A rental firm runs summer mountainboard tracks at several ski resorts. Its customers are beginners who hit stones, ride through wet grass and mud, and land badly, and staff hose the boards down every evening. The firm needs the driven axle for its electric boards: a unit that bolts under the tail of the deck, steers when the rider leans, centres itself, and drives each wheel from its own motor. The firm already stocks decks, wheels, motors and controllers, so the axle comes without them and must fit them.

Staff change wheels between hires, and this must not disturb the drive or its lubrication. They must also be able to firm up the steering with hand tools. Stones and grit must not reach the running parts of the drive.

| Item | Target or limit |
|---|---|
| Volume | 200 axles a year |
| Rider | 120 kg, shared by two axles; shocks of three times the static load |
| Reduction, motor to wheel | 5:1 |
| Turning radius | 3 m or less, with 950 mm wheelbase and a front axle that steers alike |
| Width over axle ends | 450 mm or less |
| Ground clearance under the drive | 35 mm or more |
| Mass, without motors and wheels | 3.5 kg or less |
| Motor (given) | 63 mm diameter, 74 mm long; 3 N m, 8,400 rpm; four M4 threads on a 44 mm circle; shaft 8 mm, 32 mm long, with 3 mm key |
| Wheel (given) | 200 mm tyre; two 6001 bearings (12 mm bore); hub nose 38 mm g6; five M4 screws on a 74 mm circle; M10 x 1.25 nut, tightened to 15 N m |
| Deck tail (given) | 65 mm wide, rising at 35°; four M5 holes, 41.3 x 63.5 mm |

The designer's answer:

## What a bad landing and a tight turn ask for

Half the rider, times three, is 120 × 9.81 / 2 × 3 ≈ 1,800 N on this axle, or 900 N a wheel. The deck tail slopes at 35°, so 1,800 × sin 35° = 1,030 N of it pushes along a steering pivot parallel to the tail.

Each wheel gets 3 × 5 = 15 N m, or about 13.5 N m after losses of a tenth.

With such a pivot, sin(steer) = sin 35° × sin(lean), with the lean measured about the pivot. A 3 m radius needs 15.8° of lean. I take 20°, which gives 11.3° of steer and 475 / tan 11.3° = 2.4 m.

## Fitting 5:1 under an axle 100 mm high

The clearance limit leaves 65 mm below the axle line for gear, wall and play.

| Choice | Taken | Rejected |
|---|---|---|
| Drive | One closed spur pair | Toothed belt, 15:75 at 5 mm pitch: its 60 mm pulley radius fits, but it runs open to stones and needs tensioning. Planetary set: puts the motor on the axle line, where the axle's arm is |
| Tooth size | Module 1.5, 14 and 70 teeth | Module 1, same teeth: 0.6 mm of steel between keyway and tooth root. Module 2: the bare gear reaches 71 mm down |
| Motor position | Behind the tail, raised by the slope | Under the deck: the motor end of the case hangs 63 × sin 35° = 36 mm lower, leaving 100 − 36 − 42 = 22 mm |
| Gear's bearing | The wheel's own two | A separate bearing round the arm: more width and mass, and it fixes the wheel's line twice |
| Centring | Coil springs round urethane dampers | Urethane alone: to stay pressed on both sides it would be squeezed by 49 % at full lean |

The large gear's tip radius is 53.4 mm. With 0.6 mm of play and a 5 mm wall, the case reaches 59 mm.

## Teeth, motor shaft and mesh

The tooth force is 3 N m / 10.5 mm = 286 N, on a 12 mm face. That is light for steel, but grit and shocks are not, so both gears have hardened teeth. The pinion is shifted by +0.4 and the wheel by −0.4, which keeps the centres at exactly 63 mm and spares the 14 teeth from undercut. Backlash of 0.16 mm leaves 0.16 / (2 × tan 20°) = 0.22 mm of radial room.

The pinion overhangs on the motor's shaft: 304 N × 29 mm = 8.8 N m, or about 175 MPa in 8 mm of shaft before the keyway's effect. The shaft's fatigue at the keyway must be worked out for its steel, then proved on the motors in stock.

The motor sits on a round adapter. Its spigot is pushed against the end of a slot in the baseplate, which sets the centres without measuring. From there the motor can only be backed off, by up to 2 mm. The 25.2 mm pinion passes through this 27 mm slot.

## Keeping the gear true when the wheel comes off

A plate bolted to the gear takes the wheel's 38 mm nose in an H7 bore. The wheel's five screws enter from outside, so the case stays shut. With the wheel off, the plate settles by about 0.2 mm onto a spacer on the axle, and the bore's 0.5 mm lead-in picks the wheel up again.

A V-ring turns with the gear and wipes a polished stainless face plate. The pinion's neck has only a 0.2 mm grease gap, covered by the motor.

## Arms, axles and the tail bracket

The hanger has 20 mm square arms, so a square-bored hub takes the case's 15 N m without slip. The hub's ring of 16 threads lets the case be set in steps of 22.5°.

- **Axle:** 900 N × 29 mm on the 11.6 mm undercut outside the collar gives 170 MPa, and the wheel nut's pull adds 7,500 N / 106 mm² = 71 MPa.
- **Arm:** at the axle's set screw, 900 N × 68.5 mm gives about 75 MPa at the corners, since the load is tilted by 35° to the arm, before the notch effect.
- **Wheel nut:** 15 N m clamps with about 15 / (0.2 × 0.01) = 7,500 N. A collar on the axle takes this, so none reaches the bond in the hanger.

The bracket straddles the hanger. Hanger, pads, washers and bushes stack to 80.7 mm on the kingpin's 80 mm shoulder, so the nut ties both legs and they share the 1,030 N. Peak stress is estimated at 190 MPa, still to be tested.

## Centring a leaning rider

The adjusters stand beside the 65 mm deck, which puts the springs at 41 mm from the middle. Wire of 3 mm, 25 mm mean diameter and seven coils give 7.5 N/mm. Over the lean the springs run from 66.5 to 38 mm; at 71 mm free length, both stay pressed. They return 248 N × 45 mm − 34 N × 36 mm ≈ 10 N m. The dampers add the rest and end the travel, squeezed from 42 to 30 mm.

## How 200 a year are made

At this number most pieces are cut from bar, plate or block. The small plastic pieces are moulded.

| Piece | Material | Process |
|---|---|---|
| Hanger | 7075-T6 | Milled, axle bores reamed in a jig, anodised |
| Axle | 42CrMo4 | Turned, ground, phosphated |
| Deck bracket | 6061-T6 | Extruded along the axle direction, sawn, milled, anodised |
| Springs | Spring steel | Coiled, ends ground, coated |
| Spring retainers | PA6 | Moulded; 1° draft, even walls |
| Dampers | TPU, 85 Shore A | Moulded; bore narrows to where the cores meet |
| Thrust cups | 42CrMo4 | Turned, tapped |
| Baseplate | 6061-T6 | Milled from both sides |
| Hub, adapter, wheel plate | 6061-T6 | Turned, milled |
| Pinion | 16MnCr5 | Turned, broached, hobbed, case-hardened |
| Wheel gear | 42CrMo4 | Turned, hobbed, teeth hardened, collar ground |
| Lids | Acetal | Milled |
| Face plate | Stainless 304 | Laser-cut, polished |
| Axle spacer | Brass C360 | Turned |

Bought: kingpin, bushes, V-rings, shims, inserts, grease plugs, screws, nuts and washers.

## Building it, and getting back in

1. Bond and pin the axles. Screw the lower retainers to the hanger; add dampers and springs.
2. Press the bracket, with its adjusters and upper retainers, down with 2 × 18 mm × 7.5 N/mm = 270 N and pass the kingpin through.
3. Slide each baseplate, with hub and adapter, onto its arm until the hub's lip meets the arm's end.
4. Fit shims, spacer, pinion and gear; the pinion lies loose until it is fixed to the firm's motor. Grease, then close lid and face plate.
5. Stretch on the V-ring and bolt on the wheel plate.

The axle has no wiring of its own. The motors end 28 mm from the middle, which leaves 56 mm between them for their leads. Grease is topped up through a plug in each lid's rim.

## Against the brief

| Target | Verdict |
|---|---|
| 200 a year | The processes above suit it; machine hours are still to be worked out |
| 120 kg, threefold shocks | To be tested; the hanger's open middle and the bracket need a proof load |
| 5:1 | Met, 70/14 |
| Turning radius | Met by geometry at the soft setting, 2.4 m, but full lean takes about 44 N m an axle, so the lean that light riders reach must be worked out; at the firmest, full lean squeezes the damper by 35 %, to be tested |
| Width | Met, 406 mm |
| Ground clearance | Met, 100 − 59 = 41 mm, which lets the tyre squash by 6 mm |
| Mass | About 3.0 kg estimated; to be weighed |
| Motor, wheel, deck fits | Met at the sizes given, but the wheel's length over its bearings isn't among them and must be asked: the axle has 36.5 mm for it before the thread relief |
| Wheel change | Case stays shut. With the wheel off the gear can slide out by 1 mm, but the V-ring, 9 mm wide when free and 7 mm when fitted, is then still pressed by 9 − 8 = 1 mm; the 0.2 mm gap round the spacer lies open and needs a cover, and changing a muddy wheel is to be tested |
| Firmer steering | Met; 3 mm of travel takes up the damper's play and squeezes it by 35 % instead of 28 % at full lean. Each spring's preload rises from 135 to 158 N, but as they oppose each other their return stays near 10 N m. Whether that range suits all riders is to be tested |
| Grit, mud, hosing | To be tested; the joints of lid, hub and adapter have no sealant in the model yet, and the phosphated steel needs oil or a better coating |

Weak spots still open:

- Fitting or changing a motor means opening the case and taking the gear off, because the adapter's bolts are inside, one of them behind the gear. The firm must say if this will do.
- The mesh depends on the wheel's bearings, so worn ones must be changed early; the play to allow is not yet worked out.
- The lean has no metal stop before the springs' coils close, at about 25°. Either a stop is added or that blow is worked out.

design.py (build123d, millimetres) builds the pieces and their assembly, and ends with product, the parts list, where each made piece names the folder of its shop programs. Its other words: bodies: what moves as one, the first standing still; joins: how the copies of a body hold; joints: a tree, each at 0 in the pose drawn; couples: gears, screws, belts and cables; springs: their two ends; order: each copy with the way it comes from, and how far; show: about six seconds of the product at work; hosted: borne by the machine named in part_of; part_of: the larger machine; yearly: how many are made in a year; spec: the ratings, loads, sizes and flows of such a product. Part 1 of 2:

FILE: design.py
"""Twin gear drive on a spring truck: the driven axle of an electric mountainboard, as sold, without motors or wheels."""

from math import acos, asin, atan2, cos, degrees, hypot, pi, radians, sin, sqrt, tan

from build123d import *


# Screws: clearance holes, and the sizes of heads, nuts and washers
CLEAR = {2.5: 2.7, 3: 3.4, 4: 4.5, 5: 5.3}
PITCH = {2.5: 0.45, 3: 0.5, 4: 0.7, 5: 0.8}
CAP_HEAD = {2.5: (4.5, 2), 3: (5.5, 2.5), 4: (7, 3)}  # ISO 4762: across, key
COUNTERBORE_D = 7.5  # for an M4 cap head
SET_KEY = {4: 2, 5: 2.5}  # ISO 4026: key
NUT = {3: (5.5, 2.4, 4), 5: (8, 4.7, 6.2), 6: (10, 5.2, 7)}  # across flats, hexagon's height, height with nylon ring
SINK_D, SINK_H = 11.2, 3.1  # ISO 10642 M5
WASHER = {3: (3.2, 7, 0.5), 5: (5.3, 10, 1), 6: (6.4, 12, 1.6), 8: (8.4, 16, 1.6)}  # ISO 7089: bore, outside, thickness
BUSH_D, BUSH_L, BUSH_FLANGE_D, BUSH_FLANGE_T = 10, 5.5, 15, 1
INSERT_D, INSERT_L = 6, 8
LEAD_IN = 0.4

# The truck: x along the axle, y rearward along the kingpin, z toward the deck, origin on the axle's middle
TRUCK_WIDTH = 406
KINGPIN_D, KINGPIN_L, KINGPIN_Z = 8, 80, 19  # ISO 7379: all four bushes run on the ground shoulder
KINGPIN_HEAD, KINGPIN_THREAD, KINGPIN_THREAD_L, KINGPIN_NECK = (13, 5.5, 4), 6, 11, (4.6, 2.6)  # head: across, high, key; neck: across, long
SPRING_X, SPRING_Y = 41, 19
LEAN, DECK_TIP = 20, 35  # the deck's tip, and the kingpin with it, rises by 35 degrees

# Hanger
HANGER_END, ARM, ARM_R = 140, 20, 4
HANGER_FRONT, HANGER_REAR, HANGER_WALL = -ARM / 2, 48, 6
FLOOR_T = 5
FLOOR_TOP = FLOOR_T - ARM / 2
FLARE_X = 108  # ridge and rear edge leave the square arm here
CROWN = (22, 31)  # where the ridge's hollow sweep turns into its crown
REAR_HALF, REAR_CORNER_R = 42, 5
BOWL_R, BOWL_BLEND_R = 25, 10  # room round each spring
REAR_FOOT, REAR_BOSS_R, REAR_FOOT_R = 34, 11, 6
FRONT_WINDOW = [(10, -4, 3.5), (47, -4, 3.5), (47, 6.5, 3.5), (19, 16, 8), (10, 16, 3.5)]
REAR_WINDOW = [(5, -2, 2.6), (27, -2, 2.6), (15, 8, 2.6), (5, 8, 2.6)]
FLOOR_WINDOW = [(6, -2, 3.2), (48, -2, 3.2), (47, 6, 3.2), (26, 13, 20), (6, 14, 3.2)]
FLOOR_SLOT = [(6, 28, 3.2), (30, 29, 3.2), (29, 36, 3.2), (6, 37, 3.2)]
AXLE_SCREW_X = 103

# Axle: 12 mm journal for the wheel's 6001 bearings, M10 x 1.25 for its nut
AXLE_D, AXLE_PLAY = 12, 0.02
AXLE_IN, AXLE_BORE_DEPTH = 52, 53  # bonded in, up to its collar
AXLE_COLLAR_D, AXLE_COLLAR_T = 16, 2  # the wheel's nut clamps bearings, spacer and shims against it, so that no preload reaches the bond
UNDERCUT_D, UNDERCUT_W, UNDERCUT_R = 11.6, 2, 0.5  # the grinding wheel runs out on both sides of the collar
AXLE_OUT = TRUCK_WIDTH / 2 - HANGER_END
AXLE_THREAD, AXLE_PITCH, AXLE_THREAD_L = 10, 1.25, 8
RELIEF_D, RELIEF_W = 8.2, 2.5
AXLE_SOCKET_D, AXLE_SOCKET_R, AXLE_SCREW_L = 4.2, 4, 6  # across, radius of its floor: the set screw stands in it and pins the axle against turning and pulling

# Deck bracket
DECK_Z, DECK_T = 61, 6
DECK_FRONT, DECK_REAR, DECK_BEVEL = -13, 66, 4.5
DECK_OUTLINE = [(9, 56, 4), (13, DECK_REAR, 3), (28, DECK_REAR, 3), (33, 46, 40), (54, 19, 12), (34, -19, 0)]
DECK_WINDOW = [(7, -2, 4), (28, SPRING_Y, 4), (7, 40, 4)]
DECK_PATTERN, DECK_PATTERN_Y = (41.3, 63.5), 29.5  # old-school skateboard truck pattern, M5
DECK_EXTRA_HOLE = (34.5, 1)
SPOT_FACE_D, SPOT_FACE_DEPTH = 13, 0.2  # under the pattern's four holes: a flat seat for an M5 washer and nut, and room for an 8 mm socket
LEG_GAP = BUSH_FLANGE_T + 0.1  # the bushes are chosen by their flanges to leave 0.35 of play at most; the kingpin's nut draws the legs in until it is gone
LEG_T, PAD_T, PAD_TOP, PAD_SLOPE = 4.2, 6.5, 30, 3
REAR_LEG_T, REAR_PAD_T = 5.8, 9  # the pad keeps the kingpin's nut off the shoulder, so that the nut ties both legs together
LEG_KNEE, LEG_LEAN, LEG_ROOT_R = 36, 4.6, 3  # both legs thicken inward to their roots
REAR_LEG_KNEE = PAD_TOP  # level with the top of the hanger's rear wall
LEG_TIP_R, LEG_BLEND_R, LEG_WAIST, LEG_WAIST_R = 11, 3.2, (19.5, 33), 30
FRONT_LEG_HALF, FRONT_LEG_WINDOW = 35.5, [(0, 35, 2), (8, 50.5, 2)]
REAR_LEG_HALF, REAR_LEG_WINDOW = 29.5, [(0, 31, 3.2), (12.5, 51, 3.2)]
FRONT_PAD = HANGER_FRONT - LEG_GAP - PAD_T
REAR_PAD = HANGER_REAR + LEG_GAP + REAR_PAD_T

# Spring, retainer, damper and preload stud
SPRING_D = 28
# 7.5 N/mm, 38 to 66.5 long over the lean, and 690 MPa at the most (750 with the stud screwed in); it is still pressed when the other spring is solid
SPRING_WIRE, SPRING_COILS, SPRING_FREE = 3, 7, 71
CUP_D, CUP_T = SPRING_D, 3  # backs the retainer's whole flange
RETAINER_FLANGE, RETAINER_WALL, RETAINER_FILLET, DRAFT = 2, 2.4, 0.6, 1
SPIGOT_D, SPIGOT_TOP, NOSE_D, NOSE_TIP_D, NOSE_TOP = 21, 6, 10.6, 6, 13.5
RETAINER_TOP = DECK_Z - DECK_T - CUP_T
SPRING_FITTED = RETAINER_TOP - FLOOR_TOP - 2 * RETAINER_FLANGE
STUD_L, STUD_PROUD, PRELOAD_TRAVEL = 30, 14.5, 3  # drawn at the softest setting; it screws in until the damper's play is gone
# Urethane of 85 Shore A. At full lean it is squeezed by 28 % and swells to 20.7 in the spring's bore of 22; with the springs it then gives about 44 N m
DAMPER_END_D, DAMPER_D = 16.5, 17.5
DAMPER_BORE, DAMPER_WAIST = 10.3, 9.6  # 3 % under the retainer's nose, which it grips
DAMPER_L = RETAINER_TOP - FLOOR_TOP - 2 * SPIGOT_TOP - PRELOAD_TRAVEL

# A gear case: z outward along the axle from the baseplate's inner face, x toward the motor
CASE_X = 111
MODULE, PINION_TEETH, WHEEL_TEETH, PRESSURE_ANGLE = 1.5, 14, 70, 20
SHIFT, BACKLASH = 0.4, 0.08  # plus on the pinion, minus on the wheel; backlash of each, which leaves the pair 0.22 of radial room
CENTRES = MODULE * (PINION_TEETH + WHEEL_TEETH) / 2
BIG_R, SMALL_R, WAIST_R = 59, 42, 20
TILT = degrees(asin((BIG_R - SMALL_R) / CENTRES))

# Baseplate
BASE_T, BASE_CHAMFER = 10, 1
POCKET_DEPTH, POCKET_R, POCKET_CORNER_R, POCKET_RIB = 5, 52.5, 3.5, 4
LENS_AT, LENS_R = (5, 60), 32
HUB_PAD_R = 26
REGISTER_H, REGISTER_W, REGISTER_PLAY, RECESS_DEPTH = 1, 2.4, 0.15, 2
MOTOR_SLOT_W, MESH_TRAVEL = 27, 2  # the pinion passes through; the slot's inner end stops the adapter's spigot at the true centres, and from there the motor can only be backed off
SLOT_SEAT_Z, SLOT_SEAT_W = 7, 7.5
HUB_BOLT_CIRCLE, HUB_BOLT_SEAT_Z = 41, 4.5
LID_THREAD_DEPTH, LID_DRILL_DEPTH = 5.8, 7.3

# Hanger hub
HUB_PILOT_D, HUB_FLANGE_D, HUB_BOSS_D = 30, 49, 35
HUB_FLANGE_TOP, HUB_SCREW_Z = 17, 21.5
AXLE_END_Z = HANGER_END - CASE_X
HUB_LIP_BORE, HUB_END_FLOAT = 16.5, 0.1  # the lip seats on the hanger's end, round the axle's collar, and the shims shut it in
HUB_TOP = AXLE_END_Z + AXLE_COLLAR_T - HUB_END_FLOAT
HUB_HOLES, HUB_PLAY = 16, 0.1  # the case swings about the hanger in steps of one hole
PILOT_PLAY, PILOT_LEAD_IN = 0.06, 0.6

# Motor adapter: 63 mm outrunner (6354, 6374, 6384), four M4 on a 44 mm circle
ADAPTER_D, ADAPTER_T, ADAPTER_BORE, ADAPTER_CHAMFER = 79, 9, 19, 0.8
MOTOR_BOLT_CIRCLE, MOTOR_HOLE_D, ADAPTER_BOLT_CIRCLE = 44, 4.3, 55
MOTOR_SINK_D = 9.4  # ISO 10642 heads centre the motor and lie below the face; M3 heads seat in it too
NUT_POCKET_AF, NUT_POCKET_R, NUT_POCKET_DEPTH = 5.8, 0.8, 3.2
ADAPTER_SPIGOT_H, ADAPTER_PLAY = 2, 0.15

# Pinion: the 8 mm shaft of a 63 mm outrunner; its 3 x 3 key to DIN 6885 lies in that shaft and comes with the motor
SHAFT_D, KEY_W, KEY_SUNK, KEYWAY_W, KEYWAY_DEPTH = 8, 3, 1.8, 3.02, 1.4
PINION_Z, PINION_FACE_Z, PINION_TOP = 2.5, 12.7, 26.5
PINION_HUB_D, PINION_SCREW_Z = 18, 7.5
NECK_D, NECK_Z, NECK_GAP = 16, -2, 0.4  # the gap holds back the grease

# Wheel gear
GEAR_Z, GEAR_TOP, GEAR_RIM_R, GEAR_WEB, GEAR_FILLET = 14, 26, 46, 2, 1.2
COLLAR_D, COLLAR_WALL, COLLAR_TOP, COLLAR_END_T, COLLAR_BORE = 65, 2, 39, 5, 42
WEB_HOLE_D, WEB_HOLE_CIRCLE = 10, 78.5
WHEEL_BOLTS, WHEEL_BOLT_CIRCLE, GEAR_BOLT_SEAT_Z = 5, 50, 49

# Lid, face plate and seal
LID_TOP, LID_WALL, LID_FLOOR, FACE_T = 29, 5, 2, 1
FACE_TOP, LID_BORE, LID_BOLT_STEP, WAIST_BOLT_ANGLE = LID_TOP + FACE_T, 67, 45, -120
FACE_HOLE_D = 2.9  # wider than the lid's holes, since it is cut by laser
PLUG_ANGLE, PLUG_Z = 58, 19.5
PLUG_L, PLUG_INSERT_L = 5, 4  # on its sealing washer the plug ends within the wall, clear of the teeth
V_RING_SECTION, V_RING_FITTED, V_RING_SQUEEZE, V_RING_GRIP = 5, 7, 0.3, 0.7  # V-ring VA-65

# Wheel plate: five M4 bolts come from outside, through the wheel's spokes, into its tapped lugs; the gear bolts' heads stand between the spokes
PLATE_Z = FACE_TOP + V_RING_FITTED
PLATE_BACK_D, PLATE_BACK_TOP, PLATE_D, PLATE_TOP = 76, 41, 65, 50.5
LUG_R, LUG_W, LUG_TIP_R, LUG_ROOT_R = 41, 8, 2, 3.5
LUG_HOLE_CIRCLE, LUG_RUN_OUT_D = 74, 6  # the notch behind each lug takes the end of tap and bolt
WHEEL_PILOT_D = 38  # H7, on the g6 nose of the wheel's hub, which holds the inner 6001 bearing: with the pilot on its collar the gear runs true within 0.09
PLATE_WEB, PLATE_BORE = 2, 16.4  # the bore is a grease gap round the spacer
PLATE_POCKET_D, PLATE_POCKET_CIRCLE = 9, 52

# Spacer and shims, against which the wheel's inner bearing stands
SPACER_D, SPACER_L, SPACER_FLANGE_D, SPACER_FLANGE_T, SPACER_BORE = 16, 13, 18, 6.5, 12.1
SHIM_D, SHIM_T, SHIMS = 18, 0.5, 2

ON_BASE = (Align.CENTER, Align.CENTER, Align.MIN)
UNDER_TOP = (Align.CENTER, Align.CENTER, Align.MAX)
FLIP, TO_FRONT, TO_REAR = Rot(180, 0, 0), Rot(90, 0, 0), Rot(-90, 0, 0)


def polar(r, angle, x=0):
    return (x + r * cos(radians(angle)), r * sin(radians(angle)))


def ring_of(circle, count, start=0, x=0):
    return [polar(circle / 2, start + k * 360 / count, x) for k in range(count)]


SPRING_SEATS = [(side * SPRING_X, SPRING_Y) for side in (-1, 1)]
DECK_BOLTS = [(side * DECK_PATTERN[0] / 2, DECK_PATTERN_Y + end * DECK_PATTERN[1] / 2) for end in (-1, 1) for side in (-1, 1)]
DECK_HOLES = DECK_BOLTS + [(side * DECK_EXTRA_HOLE[0], DECK_EXTRA_HOLE[1]) for side in (-1, 1)]
UNDERCUTS = [(-UNDERCUT_W, 0), (AXLE_COLLAR_T, AXLE_COLLAR_T + UNDERCUT_W)]
HUB_BOLTS = ring_of(HUB_BOLT_CIRCLE, 4, 45)
ADAPTER_BOLTS = ring_of(ADAPTER_BOLT_CIRCLE, 4)
MOTOR_BOLTS = ring_of(MOTOR_BOLT_CIRCLE, 4, 45)
WAIST_X = (CENTRES**2 + (BIG_R + WAIST_R) ** 2 - (SMALL_R + WAIST_R) ** 2) / (2 * CENTRES)
WAIST_BOLT = Vector(WAIST_X, sqrt((BIG_R + WAIST_R) ** 2 - WAIST_X**2)) + polar(WAIST_R + LID_WALL / 2, WAIST_BOLT_ANGLE)
LID_BOLTS = [(WAIST_BOLT.X, WAIST_BOLT.Y), *[polar(BIG_R - LID_WALL / 2, k * LID_BOLT_STEP) for k in range(2, 7)],
             (WAIST_BOLT.X, -WAIST_BOLT.Y), *[polar(SMALL_R - LID_WALL / 2, k * LID_BOLT_STEP, CENTRES) for k in range(-2, 3)]]
GEAR_BOLTS = ring_of(WHEEL_BOLT_CIRCLE, WHEEL_BOLTS)
LUG_ANGLE = 180 / WHEEL_BOLTS
HUB_SCREW_ANGLES = (0, 90, 180, 270)
PINION_SCREWS = ((0, SHAFT_D / 2 - KEY_SUNK + KEY_W), (90, SHAFT_D / 2))  # angle, radius of the tip: on the key, on the shaft


# ---------------------------------------------------------------- outlines

def rounded(corners):
    """A polygon of (x, y, corner radius)."""
    with BuildSketch() as shape:
        Polygon(*[corner[:2] for corner in corners], align=None)
        for x, y, r in corners:
            if r:
                fillet(shape.vertices().sort_by_distance((x, y, 0))[0], r)
    return shape.sketch


def symmetric(half):
    """The outline whose right half is given."""
    return rounded(half + [(-x, y, r) for x, y, r in reversed(half) if x])


def pair(right):
    """An outline and its mirror image."""
    with BuildSketch() as both:
        add(rounded(right))
        mirror(about=Plane.YZ)
    return both.sketch


def tangent_point(point, centre_y, r, side):
    """Where a line from the point touches a circle on the y axis."""
    x, y = point[0], point[1] - centre_y
    angle = atan2(y, x) + side * acos(r / hypot(x, y))
    return (r * cos(angle), centre_y + r * sin(angle))


def radial(angle, r, z):
    """A place on a radius, its z axis pointing outward."""
    return Rot(0, 0, angle) * Pos(r, 0, z) * Rot(0, 90, 0)


def turned(profile):
    """A solid of revolution from (radius, z) corners; a third number rounds the corner."""
    with BuildPart() as body:
        with BuildSketch(Plane.XZ):
            add(rounded([(*corner, 0)[:3] for corner in profile]))
        revolve(axis=Axis.Z)
    return body.part


# ---------------------------------------------------------------- the truck

def hanger_plan():
    with BuildSketch() as plan:
        with BuildLine():
            Polyline((0, HANGER_FRONT), (HANGER_END, HANGER_FRONT), (HANGER_END, ARM / 2), (FLARE_X, ARM / 2))
            TangentArc((FLARE_X, ARM / 2), (REAR_HALF, HANGER_REAR), tangent=(-1, 0))
            Line((REAR_HALF, HANGER_REAR), (0, HANGER_REAR))
            mirror(about=Plane.YZ)
        make_face()
        fillet([v for v in plan.vertices().group_by(Axis.Y)[-1] if abs(v.X) > 1], REAR_CORNER_R)
    return plan.sketch


def hanger_front():
    """The front wall: a ridge that sweeps up from both arms to the kingpin."""
    with BuildSketch() as front:
        with BuildLine():
            Polyline((-FLARE_X, ARM / 2), (-HANGER_END, ARM / 2), (-HANGER_END, -ARM / 2), (HANGER_END, -ARM / 2), (HANGER_END, ARM / 2), (FLARE_X, ARM / 2))
            sweep_up = TangentArc((FLARE_X, ARM / 2), CROWN, tangent=(-1, 0))
            TangentArc(CROWN, (-CROWN[0], CROWN[1]), tangent=sweep_up % 1)
            mirror(sweep_up, Plane.YZ)
        make_face()
    return front.sketch


def hanger_rear():
    """The rear wall: a gable on the floor, round about the kingpin."""
    x, z = tangent_point((REAR_FOOT, FLOOR_TOP), KINGPIN_Z, REAR_BOSS_R, 1)
    toe = REAR_FOOT + REAR_FOOT_R / 2
    with BuildSketch() as rear:
        add(symmetric([(toe, FLOOR_TOP - 0.5, 0), (toe, FLOOR_TOP, 0), (REAR_FOOT, FLOOR_TOP, REAR_FOOT_R), (x, z, 0)]))
        with Locations((0, KINGPIN_Z)):
            Circle(REAR_BOSS_R)
    return rear.sketch


def hanger_hollow():
    """All that is cut down to the floor: a bowl round the springs, and the web behind the arms."""
    wall = HANGER_FRONT + HANGER_WALL
    with BuildSketch() as hollow:
        with Locations((0, wall)):
            Rectangle(2 * (SPRING_X + sqrt(BOWL_R**2 - (SPRING_Y - wall) ** 2)), ARM, align=(Align.CENTER, Align.MIN))
        with Locations(*SPRING_SEATS):
            Circle(BOWL_R)
        with Locations((0, ARM / 2)):
            Rectangle(TRUCK_WIDTH, 2 * HANGER_REAR, align=(Align.CENTER, Align.MIN))
        with Locations((0, wall)):
            Rectangle(TRUCK_WIDTH, ARM, align=(Align.CENTER, Align.MAX), mode=Mode.SUBTRACT)
        fillet(hollow.vertices().group_by(Axis.Y)[0], BOWL_BLEND_R)
    return hollow.sketch


def make_hanger():
    with BuildPart() as hanger:
        with BuildSketch(Plane.XY.offset(-ARM / 2)):
            add(hanger_plan())
        extrude(amount=ARM)
        with BuildSketch(Plane.XZ.offset(-HANGER_FRONT)):
            add(hanger_front())
        extrude(amount=-HANGER_WALL)
        long_edges = hanger.edges().filter_by(lambda e: e.bounding_box().size.X > 1)
        fillet(long_edges.filter_by(lambda e: e.center().Y < HANGER_FRONT + 0.01 or e.center().Y > ARM / 2 - 0.01 and e.center().Z < 0), ARM_R)
        with BuildSketch(Plane.XY.offset(FLOOR_TOP)):
            add(hanger_hollow())
        extrude(amount=ARM, mode=Mode.SUBTRACT)
        with BuildSketch(Plane.YZ):  # the arms' upper rear edge
            with Locations((ARM / 2 - ARM_R, ARM / 2 - ARM_R)):
                Rectangle(ARM, ARM, align=Align.MIN)
                Circle(ARM_R, mode=Mode.SUBTRACT)
        extrude(amount=HANGER_END, both=True, mode=Mode.SUBTRACT)
        with BuildSketch(Plane.XZ.offset(-HANGER_REAR)):
            add(hanger_rear())
            add(pair(REAR_WINDOW), mode=Mode.SUBTRACT)
        extrude(amount=HANGER_WALL)
        with BuildSketch(Plane.XZ.offset(-HANGER_FRONT)):
            add(pair(FRONT_WINDOW))
        extrude(amount=-HANGER_WALL, mode=Mode.SUBTRACT)
        with BuildSketch(Plane.XY.offset(FLOOR_TOP)):
            add(pair(FLOOR_WINDOW))
            add(pair(FLOOR_SLOT))
        extrude(amount=-FLOOR_T, mode=Mode.SUBTRACT)
        with Locations(Pos(0, HANGER_FRONT, KINGPIN_Z) * TO_FRONT, Pos(0, HANGER_REAR, KINGPIN_Z) * TO_REAR):
            CounterSinkHole(BUSH_D / 2, BUSH_D / 2 + LEAD_IN, 2 * HANGER_WALL, 90)
        with Locations(*[Pos(x, y, -ARM / 2) * FLIP for x, y in SPRING_SEATS]):
            CounterSinkHole(CLEAR[5] / 2, SINK_D / 2, FLOOR_T, 90)
        for side in (-1, 1):
            with Locations(Pos(side * HANGER_END, 0, 0) * Rot(0, side * 90, 0)):
                CounterSinkHole(AXLE_D / 2, AXLE_D / 2 + LEAD_IN, AXLE_BORE_DEPTH, 90)
            with Locations((side * AXLE_SCREW_X, 0, 0)):
                Cylinder(4 / 2, ARM, align=UNDER_TOP, mode=Mode.SUBTRACT)
    return hanger.part


def axle_profile():
    journal, thread, collar = (AXLE_D - AXLE_PLAY) / 2, AXLE_THREAD / 2, AXLE_COLLAR_D / 2
    shoulder = AXLE_OUT - AXLE_THREAD_L - RELIEF_W
    return [(0, -AXLE_IN), (journal - 0.5, -AXLE_IN), (journal, 0.5 - AXLE_IN),
            (journal, 0), (collar, 0), (collar, AXLE_COLLAR_T), (journal, AXLE_COLLAR_T),
            (journal, shoulder - 0.5), (journal - 0.5, shoulder), (RELIEF_D / 2, shoulder), (RELIEF_D / 2, shoulder + RELIEF_W),
            (thread, shoulder + RELIEF_W), (thread, AXLE_OUT - 1), (thread - 1, AXLE_OUT), (0, AXLE_OUT)]


def make_axle():
    with BuildPart() as axle:
        add(turned(axle_profile()))
        with BuildSketch(Plane.XZ):
            with Locations(*[(UNDERCUT_D / 2 + UNDERCUT_R, (z0 + z1) / 2) for z0, z1 in UNDERCUTS]):
                SlotOverall(UNDERCUT_W, 2 * UNDERCUT_R, rotation=90)
        revolve(axis=Axis.Z, mode=Mode.SUBTRACT)
        with Locations(radial(0, AXLE_SOCKET_R, AXLE_SCREW_X - HANGER_END)):
            Cylinder(AXLE_SOCKET_D / 2, AXLE_D, align=ON_BASE, mode=Mode.SUBTRACT)
    return axle.part


def bracket_section():
    """The extrusion, in y and z: deck plate, leaning front leg and upright rear leg, each with a pad for the kingpin."""
    under, tip = DECK_Z - DECK_T, KINGPIN_Z - LEG_TIP_R
    front, rear = FRONT_PAD + PAD_T, REAR_PAD - REAR_PAD_T
    return [
        (DECK_FRONT + DECK_BEVEL, DECK_Z, 0), (DECK_FRONT, DECK_Z - DECK_BEVEL, 0),
        (front - LEG_T, PAD_TOP + PAD_SLOPE, 0), (FRONT_PAD, PAD_TOP, 0), (FRONT_PAD, tip, 0), (front, tip, 0),
        (front, LEG_KNEE, 0), (front + LEG_LEAN, under, LEG_ROOT_R), (rear - LEG_LEAN, under, LEG_ROOT_R), (rear, REAR_LEG_KNEE, 0),
        (rear, tip, 0), (REAR_PAD, tip, 0), (REAR_PAD, PAD_TOP, 0), (rear + REAR_LEG_T, PAD_TOP + PAD_SLOPE, 0),
        (rear + REAR_LEG_T, under, LEG_ROOT_R), (DECK_REAR, under, 0), (DECK_REAR, DECK_Z, 0)]


def bracket_leg(half):
    """A leg seen along the kingpin, with the plate above it."""
    under = DECK_Z - DECK_T
    x, z = tangent_point(LEG_WAIST, KINGPIN_Z, LEG_TIP_R, -1)
    with BuildSketch() as leg:
        add(symmetric([(x, z, 0), (*LEG_WAIST, LEG_WAIST_R), (half, under, LEG_BLEND_R), (2 * SPRING_X, under, 0), (2 * SPRING_X, DECK_Z, 0)]))
        with Locations((0, KINGPIN_Z)):
            Circle(LEG_TIP_R)
    return leg.sketch


def make_deck_bracket():
    with BuildPart() as bracket:
        with BuildSketch(Plane.XY.offset(DECK_Z)):
            add(symmetric(DECK_OUTLINE))
        extrude(amount=-DECK_Z)
        with Locations((0, REAR_PAD, 0)):  # the rear pad stands out under the plate's notch
            Box(2 * REAR_LEG_HALF, REAR_PAD_T, PAD_TOP + PAD_SLOPE, align=(Align.CENTER, Align.MAX, Align.MIN))
        extrude(Plane.YZ * rounded(bracket_section()), amount=2 * SPRING_X, both=True, mode=Mode.INTERSECT)
        for half, window, toward in ((FRONT_LEG_HALF, FRONT_LEG_WINDOW, 1), (REAR_LEG_HALF, REAR_LEG_WINDOW, -1)):
            with BuildSketch(Plane.XZ.offset(-SPRING_Y)):
                Rectangle(3 * SPRING_X, DECK_Z - DECK_T, align=(Align.CENTER, Align.MIN))
                add(bracket_leg(half), mode=Mode.SUBTRACT)
                add(symmetric(window))
            extrude(amount=toward * DECK_Z, mode=Mode.SUBTRACT)
        with Locations(Pos(0, FRONT_PAD, KINGPIN_Z) * TO_FRONT, Pos(0, REAR_PAD, KINGPIN_Z) * TO_REAR):
            CounterSinkHole(BUSH_D / 2, BUSH_D / 2 + LEAD_IN, 2 * PAD_T, 90)
        with BuildSketch(Plane.XY.offset(DECK_Z)):
            add(symmetric(DECK_WINDOW))
            with Locations(*DECK_HOLES):
                Circle(CLEAR[5] / 2)
            with Locations(*SPRING_SEATS):
                Circle(5 / 2)
        extrude(amount=-DECK_T, mode=Mode.SUBTRACT)
        with Locations(*[(x, y, DECK_Z - DECK_T + SPOT_FACE_DEPTH) for x, y in DECK_BOLTS]):
            Cylinder(SPOT_FACE_D / 2, DECK_Z, align=UNDER_TOP, mode=Mode.SUBTRACT)
    return bracket.part


def make_spring():
    """The coil's envelope at its fitted length"""
    with BuildPart() as spring:
        with BuildSketch():
            Circle(SPRING_D / 2)
            Circle(SPRING_D / 2 - SPRING_WIRE, mode=Mode.SUBTRACT)
        extrude(amount=SPRING_FITTED)
    return spring.part


def make_spring_retainer():
    """The flange seats the spring, the spigot centres it, the pointed nose finds and centres the damper; cored from the back, where the insert goes in."""
    slope, flange, spigot, nose = tan(radians(DRAFT)), SPRING_D / 2, SPIGOT_D / 2, NOSE_D / 2
    core, ring, floor = SPIGOT_TOP - RETAINER_WALL, SPIGOT_D / 2 - RETAINER_WALL, NOSE_TOP - RETAINER_WALL
    return turned([
        (INSERT_D / 2, LEAD_IN), (INSERT_D / 2 + LEAD_IN, 0), (nose, 0), (nose + core * slope, core, RETAINER_FILLET), (ring - core * slope, core, RETAINER_FILLET), (ring, 0),
        (flange, 0), (flange - RETAINER_FLANGE * slope, RETAINER_FLANGE), (spigot, RETAINER_FLANGE),
        (spigot - (SPIGOT_TOP - RETAINER_FLANGE) * slope, SPIGOT_TOP - 0.6), (spigot - 0.7, SPIGOT_TOP), (nose, SPIGOT_TOP, RETAINER_FILLET),
        (nose - 0.1, INSERT_L + 1), (NOSE_TIP_D / 2, NOSE_TOP, RETAINER_FILLET), (0, NOSE_TOP),
        (0, floor), (NOSE_TIP_D / 4, floor, RETAINER_FILLET), (CLEAR[5] / 2, INSERT_L), (INSERT_D / 2, INSERT_L)])


def cup_profile():
    rim = CUP_D / 2
    return [(0, 0), (rim - LEAD_IN, 0), (rim, -LEAD_IN), (rim, -CUP_T), (0, -CUP_T)]


def make_thrust_cup():
    """Tapped M5: it runs on the preload stud and is locked there, like a thin nut, against the insert of the upper retainer that it backs."""
    with BuildPart() as cup:
        add(turned(cup_profile()))
        Hole(5 / 2)
    return cup.part


def make_damper():
    """A hollow urethane barrel inside the spring."""
    with BuildPart() as damper:
        with BuildSketch(Plane.XZ):
            with BuildLine():
                ThreePointArc((DAMPER_END_D / 2, 0), (DAMPER_D / 2, DAMPER_L / 2), (DAMPER_END_D / 2, DAMPER_L))
                Polyline((DAMPER_END_D / 2, DAMPER_L), (DAMPER_BORE / 2, DAMPER_L), (DAMPER_WAIST / 2, DAMPER_L / 2), (DAMPER_BORE / 2, 0), (DAMPER_END_D / 2, 0))
            make_face()
        revolve(axis=Axis.Z)
        chamfer(damper.edges().filter_by(GeomType.CIRCLE).filter_by(lambda e: abs(e.radius - DAMPER_BORE / 2) < 0.01), RETAINER_FILLET)
    return damper.part


# ---------------------------------------------------------------- the gear cases

def pear(inset=0):
    """The case's outline, or a line that far inside it."""
    with BuildSketch() as outline:
        Circle(BIG_R - inset)
        with Locations((CENTRES, 0)):
            Circle(SMALL_R - inset)
        fillet([v for v in outline.vertices() if abs(v.Y) > 1], WAIST_R + inset)
    return outline.sketch


def base_pockets():
    """Lightening pockets in the face that looks at the truck: two lenses, and a sector behind the axle."""
    lenses = [(LENS_AT[0], side * LENS_AT[1]) for side in (-1, 1)]
    with BuildSketch() as lens:
        with Locations(*lenses):
            Circle(LENS_R)
        Circle(POCKET_R, mode=Mode.INTERSECT)
        fillet([v for v in lens.vertices() if abs(hypot(v.X, v.Y) - POCKET_R) < 0.01], POCKET_CORNER_R)
    with BuildSketch() as sector:
        Circle(POCKET_R)
        with Locations(*lenses):
            Circle(LENS_R + POCKET_RIB, mode=Mode.SUBTRACT)
        Circle(HUB_PAD_R, mode=Mode.SUBTRACT)
    rear = sector.faces().sort_by(Axis.X)[0]
    with BuildSketch() as pockets:
        add(rear)
        fillet([v for v in pockets.vertices() if abs(v.Y) > 1], POCKET_CORNER_R)
        add(lens.sketch)
    return pockets.sketch


def base_recess():
    with BuildSketch() as recess:
        add(pear(LID_WALL + REGISTER_PLAY + REGISTER_W))
        Circle(HUB_PAD_R, mode=Mode.SUBTRACT)
    return recess.sketch


def mesh_slots(places, width):
    with BuildSketch() as slots:
        with Locations(*[(CENTRES + (ADAPTER_PLAY + MESH_TRAVEL) / 2 + x, y) for x, y in places]):
            SlotCenterToCenter(MESH_TRAVEL, width)
    return slots.sketch


def make_baseplate():
    with BuildPart() as base:
        extrude(pear(), amount=BASE_T)
        chamfer(base.edges().group_by(Axis.Z)[0], BASE_CHAMFER)
        with BuildSketch(Plane.XY.offset(BASE_T)):  # the register that locates the lid
            add(pear(LID_WALL + REGISTER_PLAY))
            add(pear(LID_WALL + REGISTER_PLAY + REGISTER_W), mode=Mode.SUBTRACT)
        extrude(amount=REGISTER_H)
        extrude(Plane.XY.offset(BASE_T) * base_recess(), amount=-RECESS_DEPTH, mode=Mode.SUBTRACT)
        extrude(base_pockets(), amount=POCKET_DEPTH, mode=Mode.SUBTRACT)
        with Locations((0, 0, BASE_T)):
            CounterSinkHole(HUB_PILOT_D / 2, HUB_PILOT_D / 2 + PILOT_LEAD_IN, BASE_T, 90)
        with BuildSketch():
            add(mesh_slots([(0, 0)], MOTOR_SLOT_W))
            add(mesh_slots(ADAPTER_BOLTS, CLEAR[3]))
            with Locations(*HUB_BOLTS):
                Circle(CLEAR[4] / 2)
        extrude(amount=BASE_T, mode=Mode.SUBTRACT)
        extrude(Plane.XY.offset(SLOT_SEAT_Z) * mesh_slots(ADAPTER_BOLTS, SLOT_SEAT_W), amount=BASE_T, mode=Mode.SUBTRACT)
        with Locations(*HUB_BOLTS):
            Cylinder(COUNTERBORE_D / 2, HUB_BOLT_SEAT_Z, align=ON_BASE, mode=Mode.SUBTRACT)
        with Locations(*[(x, y, BASE_T) for x, y in LID_BOLTS]):
            Cylinder(2.5 / 2, LID_THREAD_DEPTH, align=UNDER_TOP, mode=Mode.SUBTRACT)
            Cylinder((2.5 - PITCH[2.5]) / 2, LID_DRILL_DEPTH, align=UNDER_TOP, mode=Mode.SUBTRACT)
    return base.part


def hub_bore():
    with BuildSketch() as bore:
        RectangleRounded(ARM + HUB_PLAY, ARM + HUB_PLAY, ARM_R)
    return bore.sketch


def hub_profile():
    pilot, flange, boss = (HUB_PILOT_D - PILOT_PLAY) / 2, HUB_FLANGE_D / 2, HUB_BOSS_D / 2
    return [(0, 0), (pilot - 0.5, 0), (pilot, 0.5), (pilot, BASE_T), (flange - LEAD_IN, BASE_T), (flange, BASE_T + LEAD_IN),
            (flange, HUB_FLANGE_TOP - LEAD_IN), (flange - LEAD_IN, HUB_FLANGE_TOP), (boss, HUB_FLANGE_TOP),
            (boss, HUB_TOP - 0.5), (boss - 0.5, HUB_TOP), (0, HUB_TOP)]


def make_hanger_hub():
    with BuildPart() as hub:
        add(turned(hub_profile()))
        extrude(hub_bore(), amount=AXLE_END_Z, mode=Mode.SUBTRACT)
        Hole(HUB_LIP_BORE / 2)
        chamfer(hub.faces().sort_by(Axis.Z)[0].inner_wires()[0].edges(), LEAD_IN)
        with PolarLocations(HUB_BOLT_CIRCLE / 2, HUB_HOLES):
            Hole(4 / 2)
        with Locations(*[radial(angle, 0, HUB_SCREW_Z) for angle in HUB_SCREW_ANGLES]):
            Cylinder(5 / 2, HUB_BOSS_D, align=ON_BASE, mode=Mode.SUBTRACT)
    return hub.part


def nut_pockets():
    with BuildSketch() as pockets:
        with Locations(*ADAPTER_BOLTS):
            RegularPolygon(NUT_POCKET_AF / 2, 6, major_radius=False)
        fillet(pockets.vertices(), NUT_POCKET_R)
    return pockets.sketch


def adapter_profile():
    bore, rim, spigot = ADAPTER_BORE / 2, ADAPTER_D / 2, (MOTOR_SLOT_W - ADAPTER_PLAY) / 2
    throat = (NECK_D + NECK_GAP) / 2
    return [(throat, NECK_Z), (bore, NECK_Z), (bore, -ADAPTER_T), (rim - ADAPTER_CHAMFER, -ADAPTER_T), (rim, ADAPTER_CHAMFER - ADAPTER_T), (rim, -LEAD_IN), (rim - LEAD_IN, 0),
            (spigot, 0), (spigot, ADAPTER_SPIGOT_H - LEAD_IN), (spigot - LEAD_IN, ADAPTER_SPIGOT_H), (throat, ADAPTER_SPIGOT_H)]


def make_motor_adapter():
    with BuildPart() as adapter:
        add(turned(adapter_profile()))
        with Locations(*MOTOR_BOLTS):
            CounterSinkHole(MOTOR_HOLE_D / 2, MOTOR_SINK_D / 2, ADAPTER_T, 90)
        with Locations(*ADAPTER_BOLTS):
            Hole(CLEAR[3] / 2)
        extrude(Plane.XY.offset(-ADAPTER_T) * nut_pockets(), amount=NUT_POCKET_DEPTH, mode=Mode.SUBTRACT)
    return adapter.part


def tip_radius(teeth, shift):
    return MODULE * (teeth / 2 + 1 + shift)


def gear_outline(teeth, shift):
    """Involute teeth with round roots; one tooth points along x."""
    alpha, pitch = radians(PRESSURE_ANGLE), MODULE * teeth / 2
    base, tip, root = pitch * cos(alpha), tip_radius(teeth, shift), pitch - MODULE * (1.25 - shift)
    involute = lambda a: tan(a) - a
    half = (MODULE * (pi / 2 + 2 * shift * tan(alpha)) - BACKLASH) / (2 * pitch) + involute(alpha)
    start = max(base, root + 0.25 * MODULE)
    flank = [(r, degrees(half - involute(acos(min(base / r, 1))))) for r in (start + (tip - start) * k / 4 for k in range(5))]
    step = 360 / teeth
    with BuildLine() as tooth:
        for side in (-1, 1):
            Spline(*[polar(r, side * a) for r, a in flank])
        ThreePointArc(polar(tip, -flank[-1][1]), (tip, 0), polar(tip, flank[-1][1]))
        ThreePointArc(polar(start, flank[0][1]), polar(root, step / 2), polar(start, step - flank[0][1]))
    with BuildSketch() as outline:
        make_face([edge.rotate(Axis.Z, k * step) for k in range(teeth) for edge in tooth.edges()])
    return outline.sketch


def pinion_hub_profile():
    neck, hub = NECK_D / 2, PINION_HUB_D / 2
    return [(0, NECK_Z), (neck - LEAD_IN, NECK_Z), (neck, NECK_Z + LEAD_IN), (neck, PINION_Z), (hub, PINION_Z), (hub, PINION_FACE_Z), (0, PINION_FACE_Z)]


def make_pinion():
    with BuildPart() as pinion:
        add(turned(pinion_hub_profile()))
        extrude(Plane.XY.offset(PINION_FACE_Z) * gear_outline(PINION_TEETH, SHIFT), amount=PINION_TOP - PINION_FACE_Z)
        with Locations(Pos(0, 0, NECK_Z) * FLIP):
            CounterSinkHole(SHAFT_D / 2, SHAFT_D / 2 + LEAD_IN, PINION_TOP - NECK_Z, 90)
        with Locations((0, 0, NECK_Z)):
            Box(SHAFT_D / 2 + KEYWAY_DEPTH, KEYWAY_W, PINION_TOP - NECK_Z, align=(Align.MIN, Align.CENTER, Align.MIN), mode=Mode.SUBTRACT)
        with Locations(*[radial(angle, 0, PINION_SCREW_Z) for angle, _ in PINION_SCREWS]):
            Cylinder(4 / 2, PINION_HUB_D, align=ON_BASE, mode=Mode.SUBTRACT)
    return pinion.part


def make_wheel_gear():
    """Toothed rim, thin web, and a collar that reaches over the hub, seats the V-ring and pilots the wheel plate."""
    collar, inside, end = (COLLAR_D - PILOT_PLAY) / 2, COLLAR_D / 2 - COLLAR_WALL, COLLAR_TOP - COLLAR_END_T
    rim, web = GEAR_RIM_R + GEAR_WEB, GEAR_TOP - GEAR_WEB
    with BuildPart() as gear:
        add(turned([(GEAR_RIM_R, GEAR_Z), (rim, GEAR_Z), (rim, GEAR_TOP), (collar, GEAR_TOP, GEAR_FILLET), (collar, COLLAR_TOP - 0.5), (collar - 0.5, COLLAR_TOP),
                    (COLLAR_BORE / 2, COLLAR_TOP), (COLLAR_BORE / 2, end), (inside, end, GEAR_FILLET), (inside, web), (GEAR_RIM_R, web, GEAR_FILLET)]))
        with Locations(*GEAR_BOLTS):
            Hole(4 / 2, COLLAR_TOP)
        with PolarLocations(WEB_HOLE_CIRCLE / 2, WHEEL_BOLTS, LUG_ANGLE):
            Hole(WEB_HOLE_D / 2, COLLAR_TOP)
        with BuildSketch(Plane.XY.offset(GEAR_Z)):
            add(gear_outline(WHEEL_TEETH, -SHIFT))
            Circle(rim, mode=Mode.SUBTRACT)
        extrude(amount=GEAR_TOP - GEAR_Z)
    return gear.part


def make_lid_left():
    with BuildPart() as lid:
        with BuildSketch(Plane.XY.offset(BASE_T)):
            add(pear())
            Circle(LID_BORE / 2, mode=Mode.SUBTRACT)
            with Locations(*LID_BOLTS):
                Circle(CLEAR[2.5] / 2, mode=Mode.SUBTRACT)
        extrude(amount=LID_TOP - BASE_T)
        extrude(pear(LID_WALL), amount=LID_TOP - LID_FLOOR, mode=Mode.SUBTRACT)
        with Locations(radial(PLUG_ANGLE, BIG_R, PLUG_Z)):
            Hole(INSERT_D / 2, 2 * LID_WALL)
    return lid.part


def make_lid_right():
    """The grease plug is on top on both sides."""
    with BuildPart() as lid:
        add(mirror(make_lid_left(), Plane.XZ, mode=Mode.PRIVATE))
    return lid.part


def make_face_plate():
    with BuildPart() as plate:
        with BuildSketch():
            add(pear())
            Circle(LID_BORE / 2, mode=Mode.SUBTRACT)
            with Locations(*LID_BOLTS):
                Circle(FACE_HOLE_D / 2, mode=Mode.SUBTRACT)
        extrude(amount=FACE_T)
    return plate.part


def wheel_plate_star():
    with BuildSketch() as star:
        Circle(PLATE_D / 2)
        with PolarLocations(0, WHEEL_BOLTS, LUG_ANGLE):
            Rectangle(LUG_R, LUG_W, align=(Align.MIN, Align.CENTER))
        fillet([v for v in star.vertices() if hypot(v.X, v.Y) > LUG_R], LUG_TIP_R)
        fillet([v for v in star.vertices() if hypot(v.X, v.Y) < PLATE_D / 2 + 0.01 and abs(v.Y) > 1], LUG_ROOT_R)
    return star.sketch


def wheel_plate_room():
    """The pilot on the gear's collar, the grease gap round the spacer, and the pilot on the wheel's hub."""
    pilot, bore, wheel, web = COLLAR_D / 2, PLATE_BORE / 2, WHEEL_PILOT_D / 2, COLLAR_TOP + PLATE_WEB
    return [(0, PLATE_Z), (pilot + LEAD_IN, PLATE_Z), (pilot, PLATE_Z + LEAD_IN), (pilot, COLLAR_TOP), (bore, COLLAR_TOP), (bore, web),
            (wheel, web), (wheel, PLATE_TOP - 0.5), (wheel + 0.5, PLATE_TOP), (0, PLATE_TOP)]


def make_wheel_plate():
    with BuildPart() as plate:
        with Locations((0, 0, PLATE_Z)):
            Cylinder(PLATE_BACK_D / 2, PLATE_BACK_TOP - PLATE_Z, align=ON_BASE)
        extrude(Plane.XY.offset(PLATE_BACK_TOP) * wheel_plate_star(), amount=PLATE_TOP - PLATE_BACK_TOP)
        add(turned(wheel_plate_room()), mode=Mode.SUBTRACT)
        with Locations(*[(x, y, GEAR_BOLT_SEAT_Z) for x, y in GEAR_BOLTS]):
            Hole(CLEAR[4] / 2)
            Cylinder(COUNTERBORE_D / 2, PLATE_TOP, align=ON_BASE, mode=Mode.SUBTRACT)
        with Locations(*[(x, y, PLATE_BACK_TOP) for x, y in ring_of(LUG_HOLE_CIRCLE, WHEEL_BOLTS, LUG_ANGLE)]):
            Hole(4 / 2)
            Cylinder(LUG_RUN_OUT_D / 2, PLATE_BACK_TOP - PLATE_Z, align=UNDER_TOP, mode=Mode.SUBTRACT)
        with Locations(*[(x, y, PLATE_BACK_TOP) for x, y in ring_of(PLATE_POCKET_CIRCLE, WHEEL_BOLTS, LUG_ANGLE)]):
            Cylinder(PLATE_POCKET_D / 2, PLATE_TOP, align=ON_BASE, mode=Mode.SUBTRACT)
    return plate.part


def spacer_profile():
    return [(SPACER_BORE / 2, 0), (SPACER_FLANGE_D / 2, 0), (SPACER_FLANGE_D / 2, SPACER_FLANGE_T), (SPACER_D / 2, SPACER_FLANGE_T),
            (SPACER_D / 2, SPACER_L - LEAD_IN), (SPACER_D / 2 - LEAD_IN, SPACER_L), (SPACER_BORE / 2, SPACER_L)]


def make_axle_spacer():
    return turned(spacer_profile())


# ---------------------------------------------------------------- bought parts

def hex_socket(key, top, depth):
    with BuildPart() as socket:
        with BuildSketch(Plane.XY.offset(top)):
            RegularPolygon(key / 2, 6, major_radius=False)
        extrude(amount=-depth)
    return socket.part


def shank(d, length):
    return [(0, -length), (0.38 * d, -length), (d / 2, 0.12 * d - length)]


def make_cap_screw(d, length):
    head, key = CAP_HEAD[d]
    with BuildPart() as screw:
        add(turned(shank(d, length) + [(d / 2, 0), (head / 2, 0), (head / 2, 0.9 * d), (head / 2 - 0.1 * d, d), (0, d)]))
        add(hex_socket(key, d, 0.55 * d), mode=Mode.SUBTRACT)
    return screw.part


def make_set_screw(d, length):
    with BuildPart() as screw:
        add(turned(shank(d, length) + [(d / 2, 0), (0, 0)]))
        add(hex_socket(SET_KEY[d], 0, 0.4 * d), mode=Mode.SUBTRACT)
    return screw.part


def make_kingpin():
    (head, high, key), (neck, neck_l), shoulder = KINGPIN_HEAD, KINGPIN_NECK, KINGPIN_D / 2
    with BuildPart() as pin:
        add(turned(shank(KINGPIN_THREAD, KINGPIN_L + KINGPIN_THREAD_L) + [
            (KINGPIN_THREAD / 2, -KINGPIN_L - neck_l), (neck / 2, -KINGPIN_L - neck_l), (neck / 2, -KINGPIN_L), (shoulder - LEAD_IN, -KINGPIN_L), (shoulder, LEAD_IN - KINGPIN_L),
            (shoulder, 0), (head / 2, 0), (head / 2, high - 0.6), (head / 2 - 0.6, high), (0, high)]))
        add(hex_socket(key, high, 0.6 * high), mode=Mode.SUBTRACT)
    return pin.part


def make_retainer_screw():
    with BuildPart() as screw:
        add(turned(shank(5, 12) + [(2.5, -SINK_H), (SINK_D / 2, 0), (0, 0)]))
        add(hex_socket(3, 0, 2), mode=Mode.SUBTRACT)
    return screw.part


def make_grease_plug():
    with BuildPart() as screw:
        with BuildSketch(Plane.XZ):
            with BuildLine():
                Polyline((1.9, 2.75), (0, 2.75), *shank(5, PLUG_L), (2.5, 0), (4.75, 0), (4.75, 0.4))
                RadiusArc((4.75, 0.4), (1.9, 2.75), -5)
            make_face()
        revolve(axis=Axis.Z)
        add(hex_socket(3, 2.75, 2), mode=Mode.SUBTRACT)
    return screw.part


def make_nut(d, nylon=False):
    flats, height, overall = NUT[d]
    with BuildPart() as nut:
        with BuildSketch():
            RegularPolygon(flats / 2, 6, major_radius=False)
        extrude(amount=height)
        add(turned([(0, 0), (flats / 2, 0), (0.6 * flats, 0.07 * flats), (0.6 * flats, height - 0.07 * flats), (flats / 2, height), (0, height)]), mode=Mode.INTERSECT)
        if nylon:
            with Locations((0, 0, height)):
                Cone(0.47 * flats, 0.4 * flats, overall - height, align=ON_BASE)
        Hole(d / 2)
    return nut.part


def make_ring(bore, outside, thickness):
    return turned([(bore / 2, 0), (outside / 2, 0), (outside / 2, thickness), (bore / 2, thickness)])


def make_insert(length):
    return turned([(5 / 2, 0), (5 / 2, -length), (INSERT_D / 2, -length), (INSERT_D / 2, 0)])


def make_kingpin_bush():
    end = BUSH_FLANGE_T - BUSH_L
    return turned([(KINGPIN_D / 2, end), (BUSH_D / 2 - 0.45, end), (BUSH_D / 2, end + 0.8), (BUSH_D / 2, 0),
                   (BUSH_FLANGE_D / 2, 0), (BUSH_FLANGE_D / 2, BUSH_FLANGE_T), (KINGPIN_D / 2, BUSH_FLANGE_T)])


def make_v_ring():
    """Stretched on the collar, its lip pressed against the face plate at z = 0."""
    r, c = COLLAR_D / 2, V_RING_SECTION
    return turned([(r - V_RING_GRIP, V_RING_FITTED), (r - V_RING_GRIP, 1.9), (r + c - 0.4, -V_RING_SQUEEZE), (r + c, 0.5), (r + 1.6, 2.3), (r + c, 3.3), (r + c - 1, V_RING_FITTED)])


# ---------------------------------------------------------------- places

TRUCK = Pos(0, 0, BIG_R) * Rot(TILT, 0, 0)
SIDES = {"left": -1, "right": 1}
CASES = [TRUCK * Plane((side * CASE_X, 0, 0), x_dir=(0, -1, 0), z_dir=(side, 0, 0)).location for side in SIDES.values()]
PINIONS = [case * Pos(CENTRES, 0, 0) * Rot(0, 0, 180 / PINION_TEETH) for case in CASES]
RETAINERS = [TRUCK * Pos(x, y, FLOOR_TOP) for x, y in SPRING_SEATS] + [TRUCK * Pos(x, y, RETAINER_TOP) * FLIP for x, y in SPRING_SEATS]
PLUGS = [case * radial(-side * PLUG_ANGLE, BIG_R, PLUG_Z) for case, side in zip(CASES, SIDES.values())]
FRONT_FACE, REAR_FACE = FRONT_PAD - BUSH_FLANGE_T, REAR_PAD + BUSH_FLANGE_T


def on_kingpin(y, facing):
    return TRUCK * Pos(0, y, KINGPIN_Z) * facing


def point(place, x=0, y=0, z=0):
    return list((place * Pos(x, y, z)).position)


def way(place, x, y, z):
    return list(Vector(point(place, x, y, z)) - place.position)

if __name__ == "__main__":
    axle, spring, retainer, damper, cup = make_axle(), make_spring(), make_spring_retainer(), make_damper(), make_thrust_cup()
    insert, plug_insert, adapter_washer, plug_washer = make_insert(INSERT_L), make_insert(PLUG_INSERT_L), make_ring(*WASHER[3]), make_ring(*WASHER[5])
    baseplate, hub, adapter, face_plate = make_baseplate(), make_hanger_hub(), make_motor_adapter(), make_face_plate()
    pinion, wheel_gear, wheel_plate, spacer = make_pinion(), make_wheel_gear(), make_wheel_plate(), make_axle_spacer()
    bush, washer, shim = make_kingpin_bush(), make_ring(*WASHER[KINGPIN_D]), make_ring(AXLE_D + 0.06, SHIM_D, SHIM_T)
    hub_bolt, adapter_bolt, lid_bolt, gear_bolt = make_cap_screw(4, 12), make_cap_screw(3, 16), make_cap_screw(2.5, 25), make_cap_screw(4, 16)
    axle_screw, hub_screw, pinion_screw, stud = make_set_screw(4, AXLE_SCREW_L), make_set_screw(5, 8), make_set_screw(4, 4), make_set_screw(5, STUD_L)
    retainer_screw, plug, stud_nut, adapter_nut, v_ring = make_retainer_screw(), make_grease_plug(), make_nut(5, True), make_nut(3), make_v_ring()
    assembly = Compound(children=[
        TRUCK * make_hanger(),  # Hanger-1
        *[case * Pos(0, 0, AXLE_END_Z) * Rot(0, 0, side * 90) * axle for case, side in zip(CASES, SIDES.values())],  # Axle
        *[TRUCK * Pos(side * AXLE_SCREW_X, 0, -AXLE_SOCKET_R - AXLE_SCREW_L) * FLIP * axle_screw for side in SIDES.values()],  # Axle set screw
        TRUCK * make_deck_bracket(),  # Deck bracket-1
        *[on_kingpin(y, facing) * bush for y, facing in ((HANGER_FRONT, TO_FRONT), (HANGER_REAR, TO_REAR), (FRONT_PAD, TO_FRONT), (REAR_PAD, TO_REAR))],  # Kingpin bush
        *[on_kingpin(y, facing) * washer for y, facing in ((FRONT_FACE, TO_FRONT), (REAR_FACE, TO_REAR))],  # Kingpin washer
        on_kingpin(FRONT_FACE - WASHER[KINGPIN_D][2], TO_FRONT) * make_kingpin(),  # Kingpin-1
        on_kingpin(REAR_FACE + WASHER[KINGPIN_D][2], TO_REAR) * make_ring(*WASHER[KINGPIN_THREAD]),  # Nut washer-1
        on_kingpin(REAR_FACE + WASHER[KINGPIN_D][2] + WASHER[KINGPIN_THREAD][2], TO_REAR) * make_nut(KINGPIN_THREAD, True),  # Kingpin nut-1
        *[place * retainer for place in RETAINERS],  # Spring retainer
        *[place * FLIP * insert for place in RETAINERS],  # Retainer insert
        *[place * cup for place in RETAINERS[2:]],  # Thrust cup
        *[place * Pos(0, 0, -FLOOR_T) * FLIP * retainer_screw for place in RETAINERS[:2]],  # Retainer screw
        *[place * Pos(0, 0, RETAINER_FLANGE) * spring for place in RETAINERS[:2]],  # Spring
        *[place * Pos(0, 0, SPIGOT_TOP) * damper for place in RETAINERS[:2]],  # Damper
        *[TRUCK * Pos(x, y, DECK_Z + STUD_PROUD) * stud for x, y in SPRING_SEATS],  # Preload stud
        *[TRUCK * Pos(x, y, DECK_Z) * stud_nut for x, y in SPRING_SEATS],  # Preload nut
        *[case * baseplate for case in CASES],  # Baseplate
        *[case * hub for case in CASES],  # Hanger hub
        *[case * Pos(x, y, HUB_BOLT_SEAT_Z) * FLIP * hub_bolt for case in CASES for x, y in HUB_BOLTS],  # Hub bolt
        *[case * radial(angle, ARM / 2 + 8, HUB_SCREW_Z) * hub_screw for case in CASES for angle in HUB_SCREW_ANGLES],  # Hub set screw
        *[case * Pos(CENTRES, 0, 0) * adapter for case in CASES],  # Motor adapter
        *[case * Pos(CENTRES + x, y, SLOT_SEAT_Z) * adapter_washer for case in CASES for x, y in ADAPTER_BOLTS],  # Adapter washer
        *[case * Pos(CENTRES + x, y, SLOT_SEAT_Z + WASHER[3][2]) * adapter_bolt for case in CASES for x, y in ADAPTER_BOLTS],  # Adapter bolt
        *[case * Pos(CENTRES + x, y, NUT_POCKET_DEPTH - ADAPTER_T) * FLIP * adapter_nut for case in CASES for x, y in ADAPTER_BOLTS],  # Adapter nut
        *[place * pinion for place in PINIONS],  # Pinion
        *[place * radial(angle, tip + 4, PINION_SCREW_Z) * pinion_screw for place in PINIONS for angle, tip in PINION_SCREWS],  # Pinion set screw
        *[case * Pos(0, 0, AXLE_END_Z + AXLE_COLLAR_T + k * SHIM_T) * shim for case in CASES for k in range(SHIMS)],  # Shim ring
        *[case * Pos(0, 0, AXLE_END_Z + AXLE_COLLAR_T + SHIMS * SHIM_T) * spacer for case in CASES],  # Axle spacer
        *[case * wheel_gear for case in CASES],  # Wheel gear
        CASES[0] * make_lid_left(),  # Lid left-1
        CASES[1] * make_lid_right(),  # Lid right-1
        *[case * Pos(0, 0, LID_TOP) * face_plate for case in CASES],  # Face plate
        *[case * Pos(x, y, FACE_TOP) * lid_bolt for case in CASES for x, y in LID_BOLTS],  # Lid bolt
        *[place * plug_insert for place in PLUGS],  # Plug insert
        *[place * plug_washer for place in PLUGS],  # Plug washer
        *[place * Pos(0, 0, WASHER[5][2]) * plug for place in PLUGS],  # Grease plug
        *[case * Pos(0, 0, FACE_TOP) * v_ring for case in CASES],  # V-ring
        *[case * wheel_plate for case in CASES],  # Wheel plate
        *[case * Pos(x, y, GEAR_BOLT_SEAT_Z) * gear_bolt for case in CASES for x, y in GEAR_BOLTS],  # Gear bolt
    ])


# ---------------------------------------------------------------- the product

UP, DOWN, FRONT, REAR = (way(TRUCK, *v) for v in ((0, 0, 1), (0, 0, -1), (0, -1, 0), (0, 1, 0)))
SKYWARD, GROUNDWARD = (way(TRUCK * Rot(-DECK_TIP, 0, 0), 0, 0, z) for z in (1, -1))
GROUNDWARD_TRAILING = way(TRUCK * Rot(DECK_TIP, 0, 0), 0, 0, -1)


def copies(name, each, k):
    """The copies of a piece in gear case k (1 left, 2 right), which has so many of it."""
    return [f"{name}-{(k - 1) * each + n + 1}" for n in range(each)]


def put(names, origin=None, travel=30):
    step = {"put": [names] if isinstance(names, str) else names}
    return step | ({"from": origin, "travel": travel} if origin else {})


def truck_order():
    steps = [put("Hanger-1")]
    for k, case in enumerate(CASES, 1):
        steps += [put(f"Axle-{k}", way(case, 0, 0, 1), 60), put(f"Axle set screw-{k}", DOWN)]
    steps += [put("Kingpin bush-1", FRONT), put("Kingpin bush-2", REAR)]
    steps += [{"group": f"retainer {k}", "steps": [put(f"Spring retainer-{k}"), put(f"Retainer insert-{k}", DOWN if k < 3 else UP)]} for k in (1, 2, 3, 4)]
    for k in (1, 2):
        steps += [put(f"@retainer {k}", UP, 60), put(f"Retainer screw-{k}", DOWN), put(f"Damper-{k}", UP, 60), put(f"Spring-{k}", UP, 70),
                  {"group": f"adjuster {k}", "steps": [put(f"Preload stud-{k}"), put(f"Thrust cup-{k}", DOWN), put(f"@retainer {k + 2}", DOWN)]}]
    return steps + [
        {"group": "bracket", "steps": [put("Deck bracket-1"), put("Kingpin bush-3", FRONT), put("Kingpin bush-4", REAR),
                                       put("@adjuster 1", DOWN, 70), put("@adjuster 2", DOWN, 70), put(["Preload nut-1", "Preload nut-2"], UP)]},
        put("@bracket", UP, 70),  # the upper retainers' noses find the springs, and a press squeezes these with 270 N until the kingpin passes
        put("Kingpin washer-1", FRONT), put("Kingpin-1", FRONT, 100), put("Kingpin washer-2", REAR), put("Nut washer-1", REAR), put("Kingpin nut-1", REAR)]


def case_order(k, name):
    case, place = CASES[k - 1], PINIONS[k - 1]
    out, inward, off_rim = way(case, 0, 0, 1), way(case, 0, 0, -1), way(PLUGS[k - 1], 0, 0, 1)
    return [
        # The adapter is pushed toward the axle, to its stop, and bolted down: that sets the mesh.
        # It is checked with gear, plate and wheel on and the lid still off, when a key reaches the three outer adapter bolts.
        {"group": f"base {name}", "steps": [
            put(f"Baseplate-{k}"), put(f"Hanger hub-{k}", out), put(copies("Hub bolt", 4, k), inward), put(f"Motor adapter-{k}", inward),
            put(copies("Adapter nut", 4, k), inward), put(copies("Adapter washer", 4, k), out), put(copies("Adapter bolt", 4, k), out)]},
        put(f"@base {name}", out, 110),  # until the hub's lip meets the hanger's end
        *[put(screw, way(case, *polar(1, angle), 0), 15) for screw, angle in zip(copies("Hub set screw", 4, k), HUB_SCREW_ANGLES)],
        # On the board the pinion is fixed to the motor, and comes with motor and adapter through the baseplate's slot
        {"group": f"pinion {name}", "steps": [
            put(f"Pinion-{k}"),
            *[put(screw, way(place, *polar(1, angle), 0), 10) for screw, (angle, _) in zip(copies("Pinion set screw", 2, k), PINION_SCREWS)]]},
        *[put(shim, out, 70) for shim in copies("Shim ring", SHIMS, k)],
        put(f"Axle spacer-{k}", out, 70), put(f"@pinion {name}", out, 40), put(f"Wheel gear-{k}", out, 90),
        {"group": f"lid {name}", "steps": [put(f"Lid {name}-1"), put(f"Plug insert-{k}", off_rim)]},
        put(f"@lid {name}", out, 90), put(f"Face plate-{k}", out, 70), put(copies("Lid bolt", len(LID_BOLTS), k), out),
        put(f"Plug washer-{k}", off_rim), put(f"Grease plug-{k}", off_rim),
        put(f"V-ring-{k}", out, 70), put(f"Wheel plate-{k}", out, 60), put(copies("Gear bolt", WHEEL_BOLTS, k), out)]


def made(folder, material, finish, **more):
    return {"folder": folder, "material": material, "finish": finish, **more}


def stainless(name):
    return {"bought": name, "finish": "stainless steel"}


ALUMINIUM, BLACK, RED = "aluminium 6061-T6", "#1c1c1f anodised aluminium", "#c8242c anodised aluminium"
RATIO = WHEEL_TEETH / PINION_TEETH
MOTOR_TORQUE, EFFICIENCY = 3, 0.9  # N m of a 63 mm outrunner at 60 A; what teeth, grease and seal leave of it
TRUCK_LOAD = 1800  # N: half of a 120 kg rider, times three for shocks

product = {
    "name": "Twin 5:1 gear drive on a mountainboard spring truck",
    "yearly": 200,
    "part_of": "electric mountainboard",
    "pieces": {
        "Hanger": made("hanger", "aluminium 7075-T6", BLACK),
        "Axle": made("axle", "alloy steel 42CrMo4", "#5e5a50 phosphated steel"),
        "Deck bracket": made("deck_bracket", ALUMINIUM, RED),
        "Spring": made("spring", "spring steel", "black paint"),
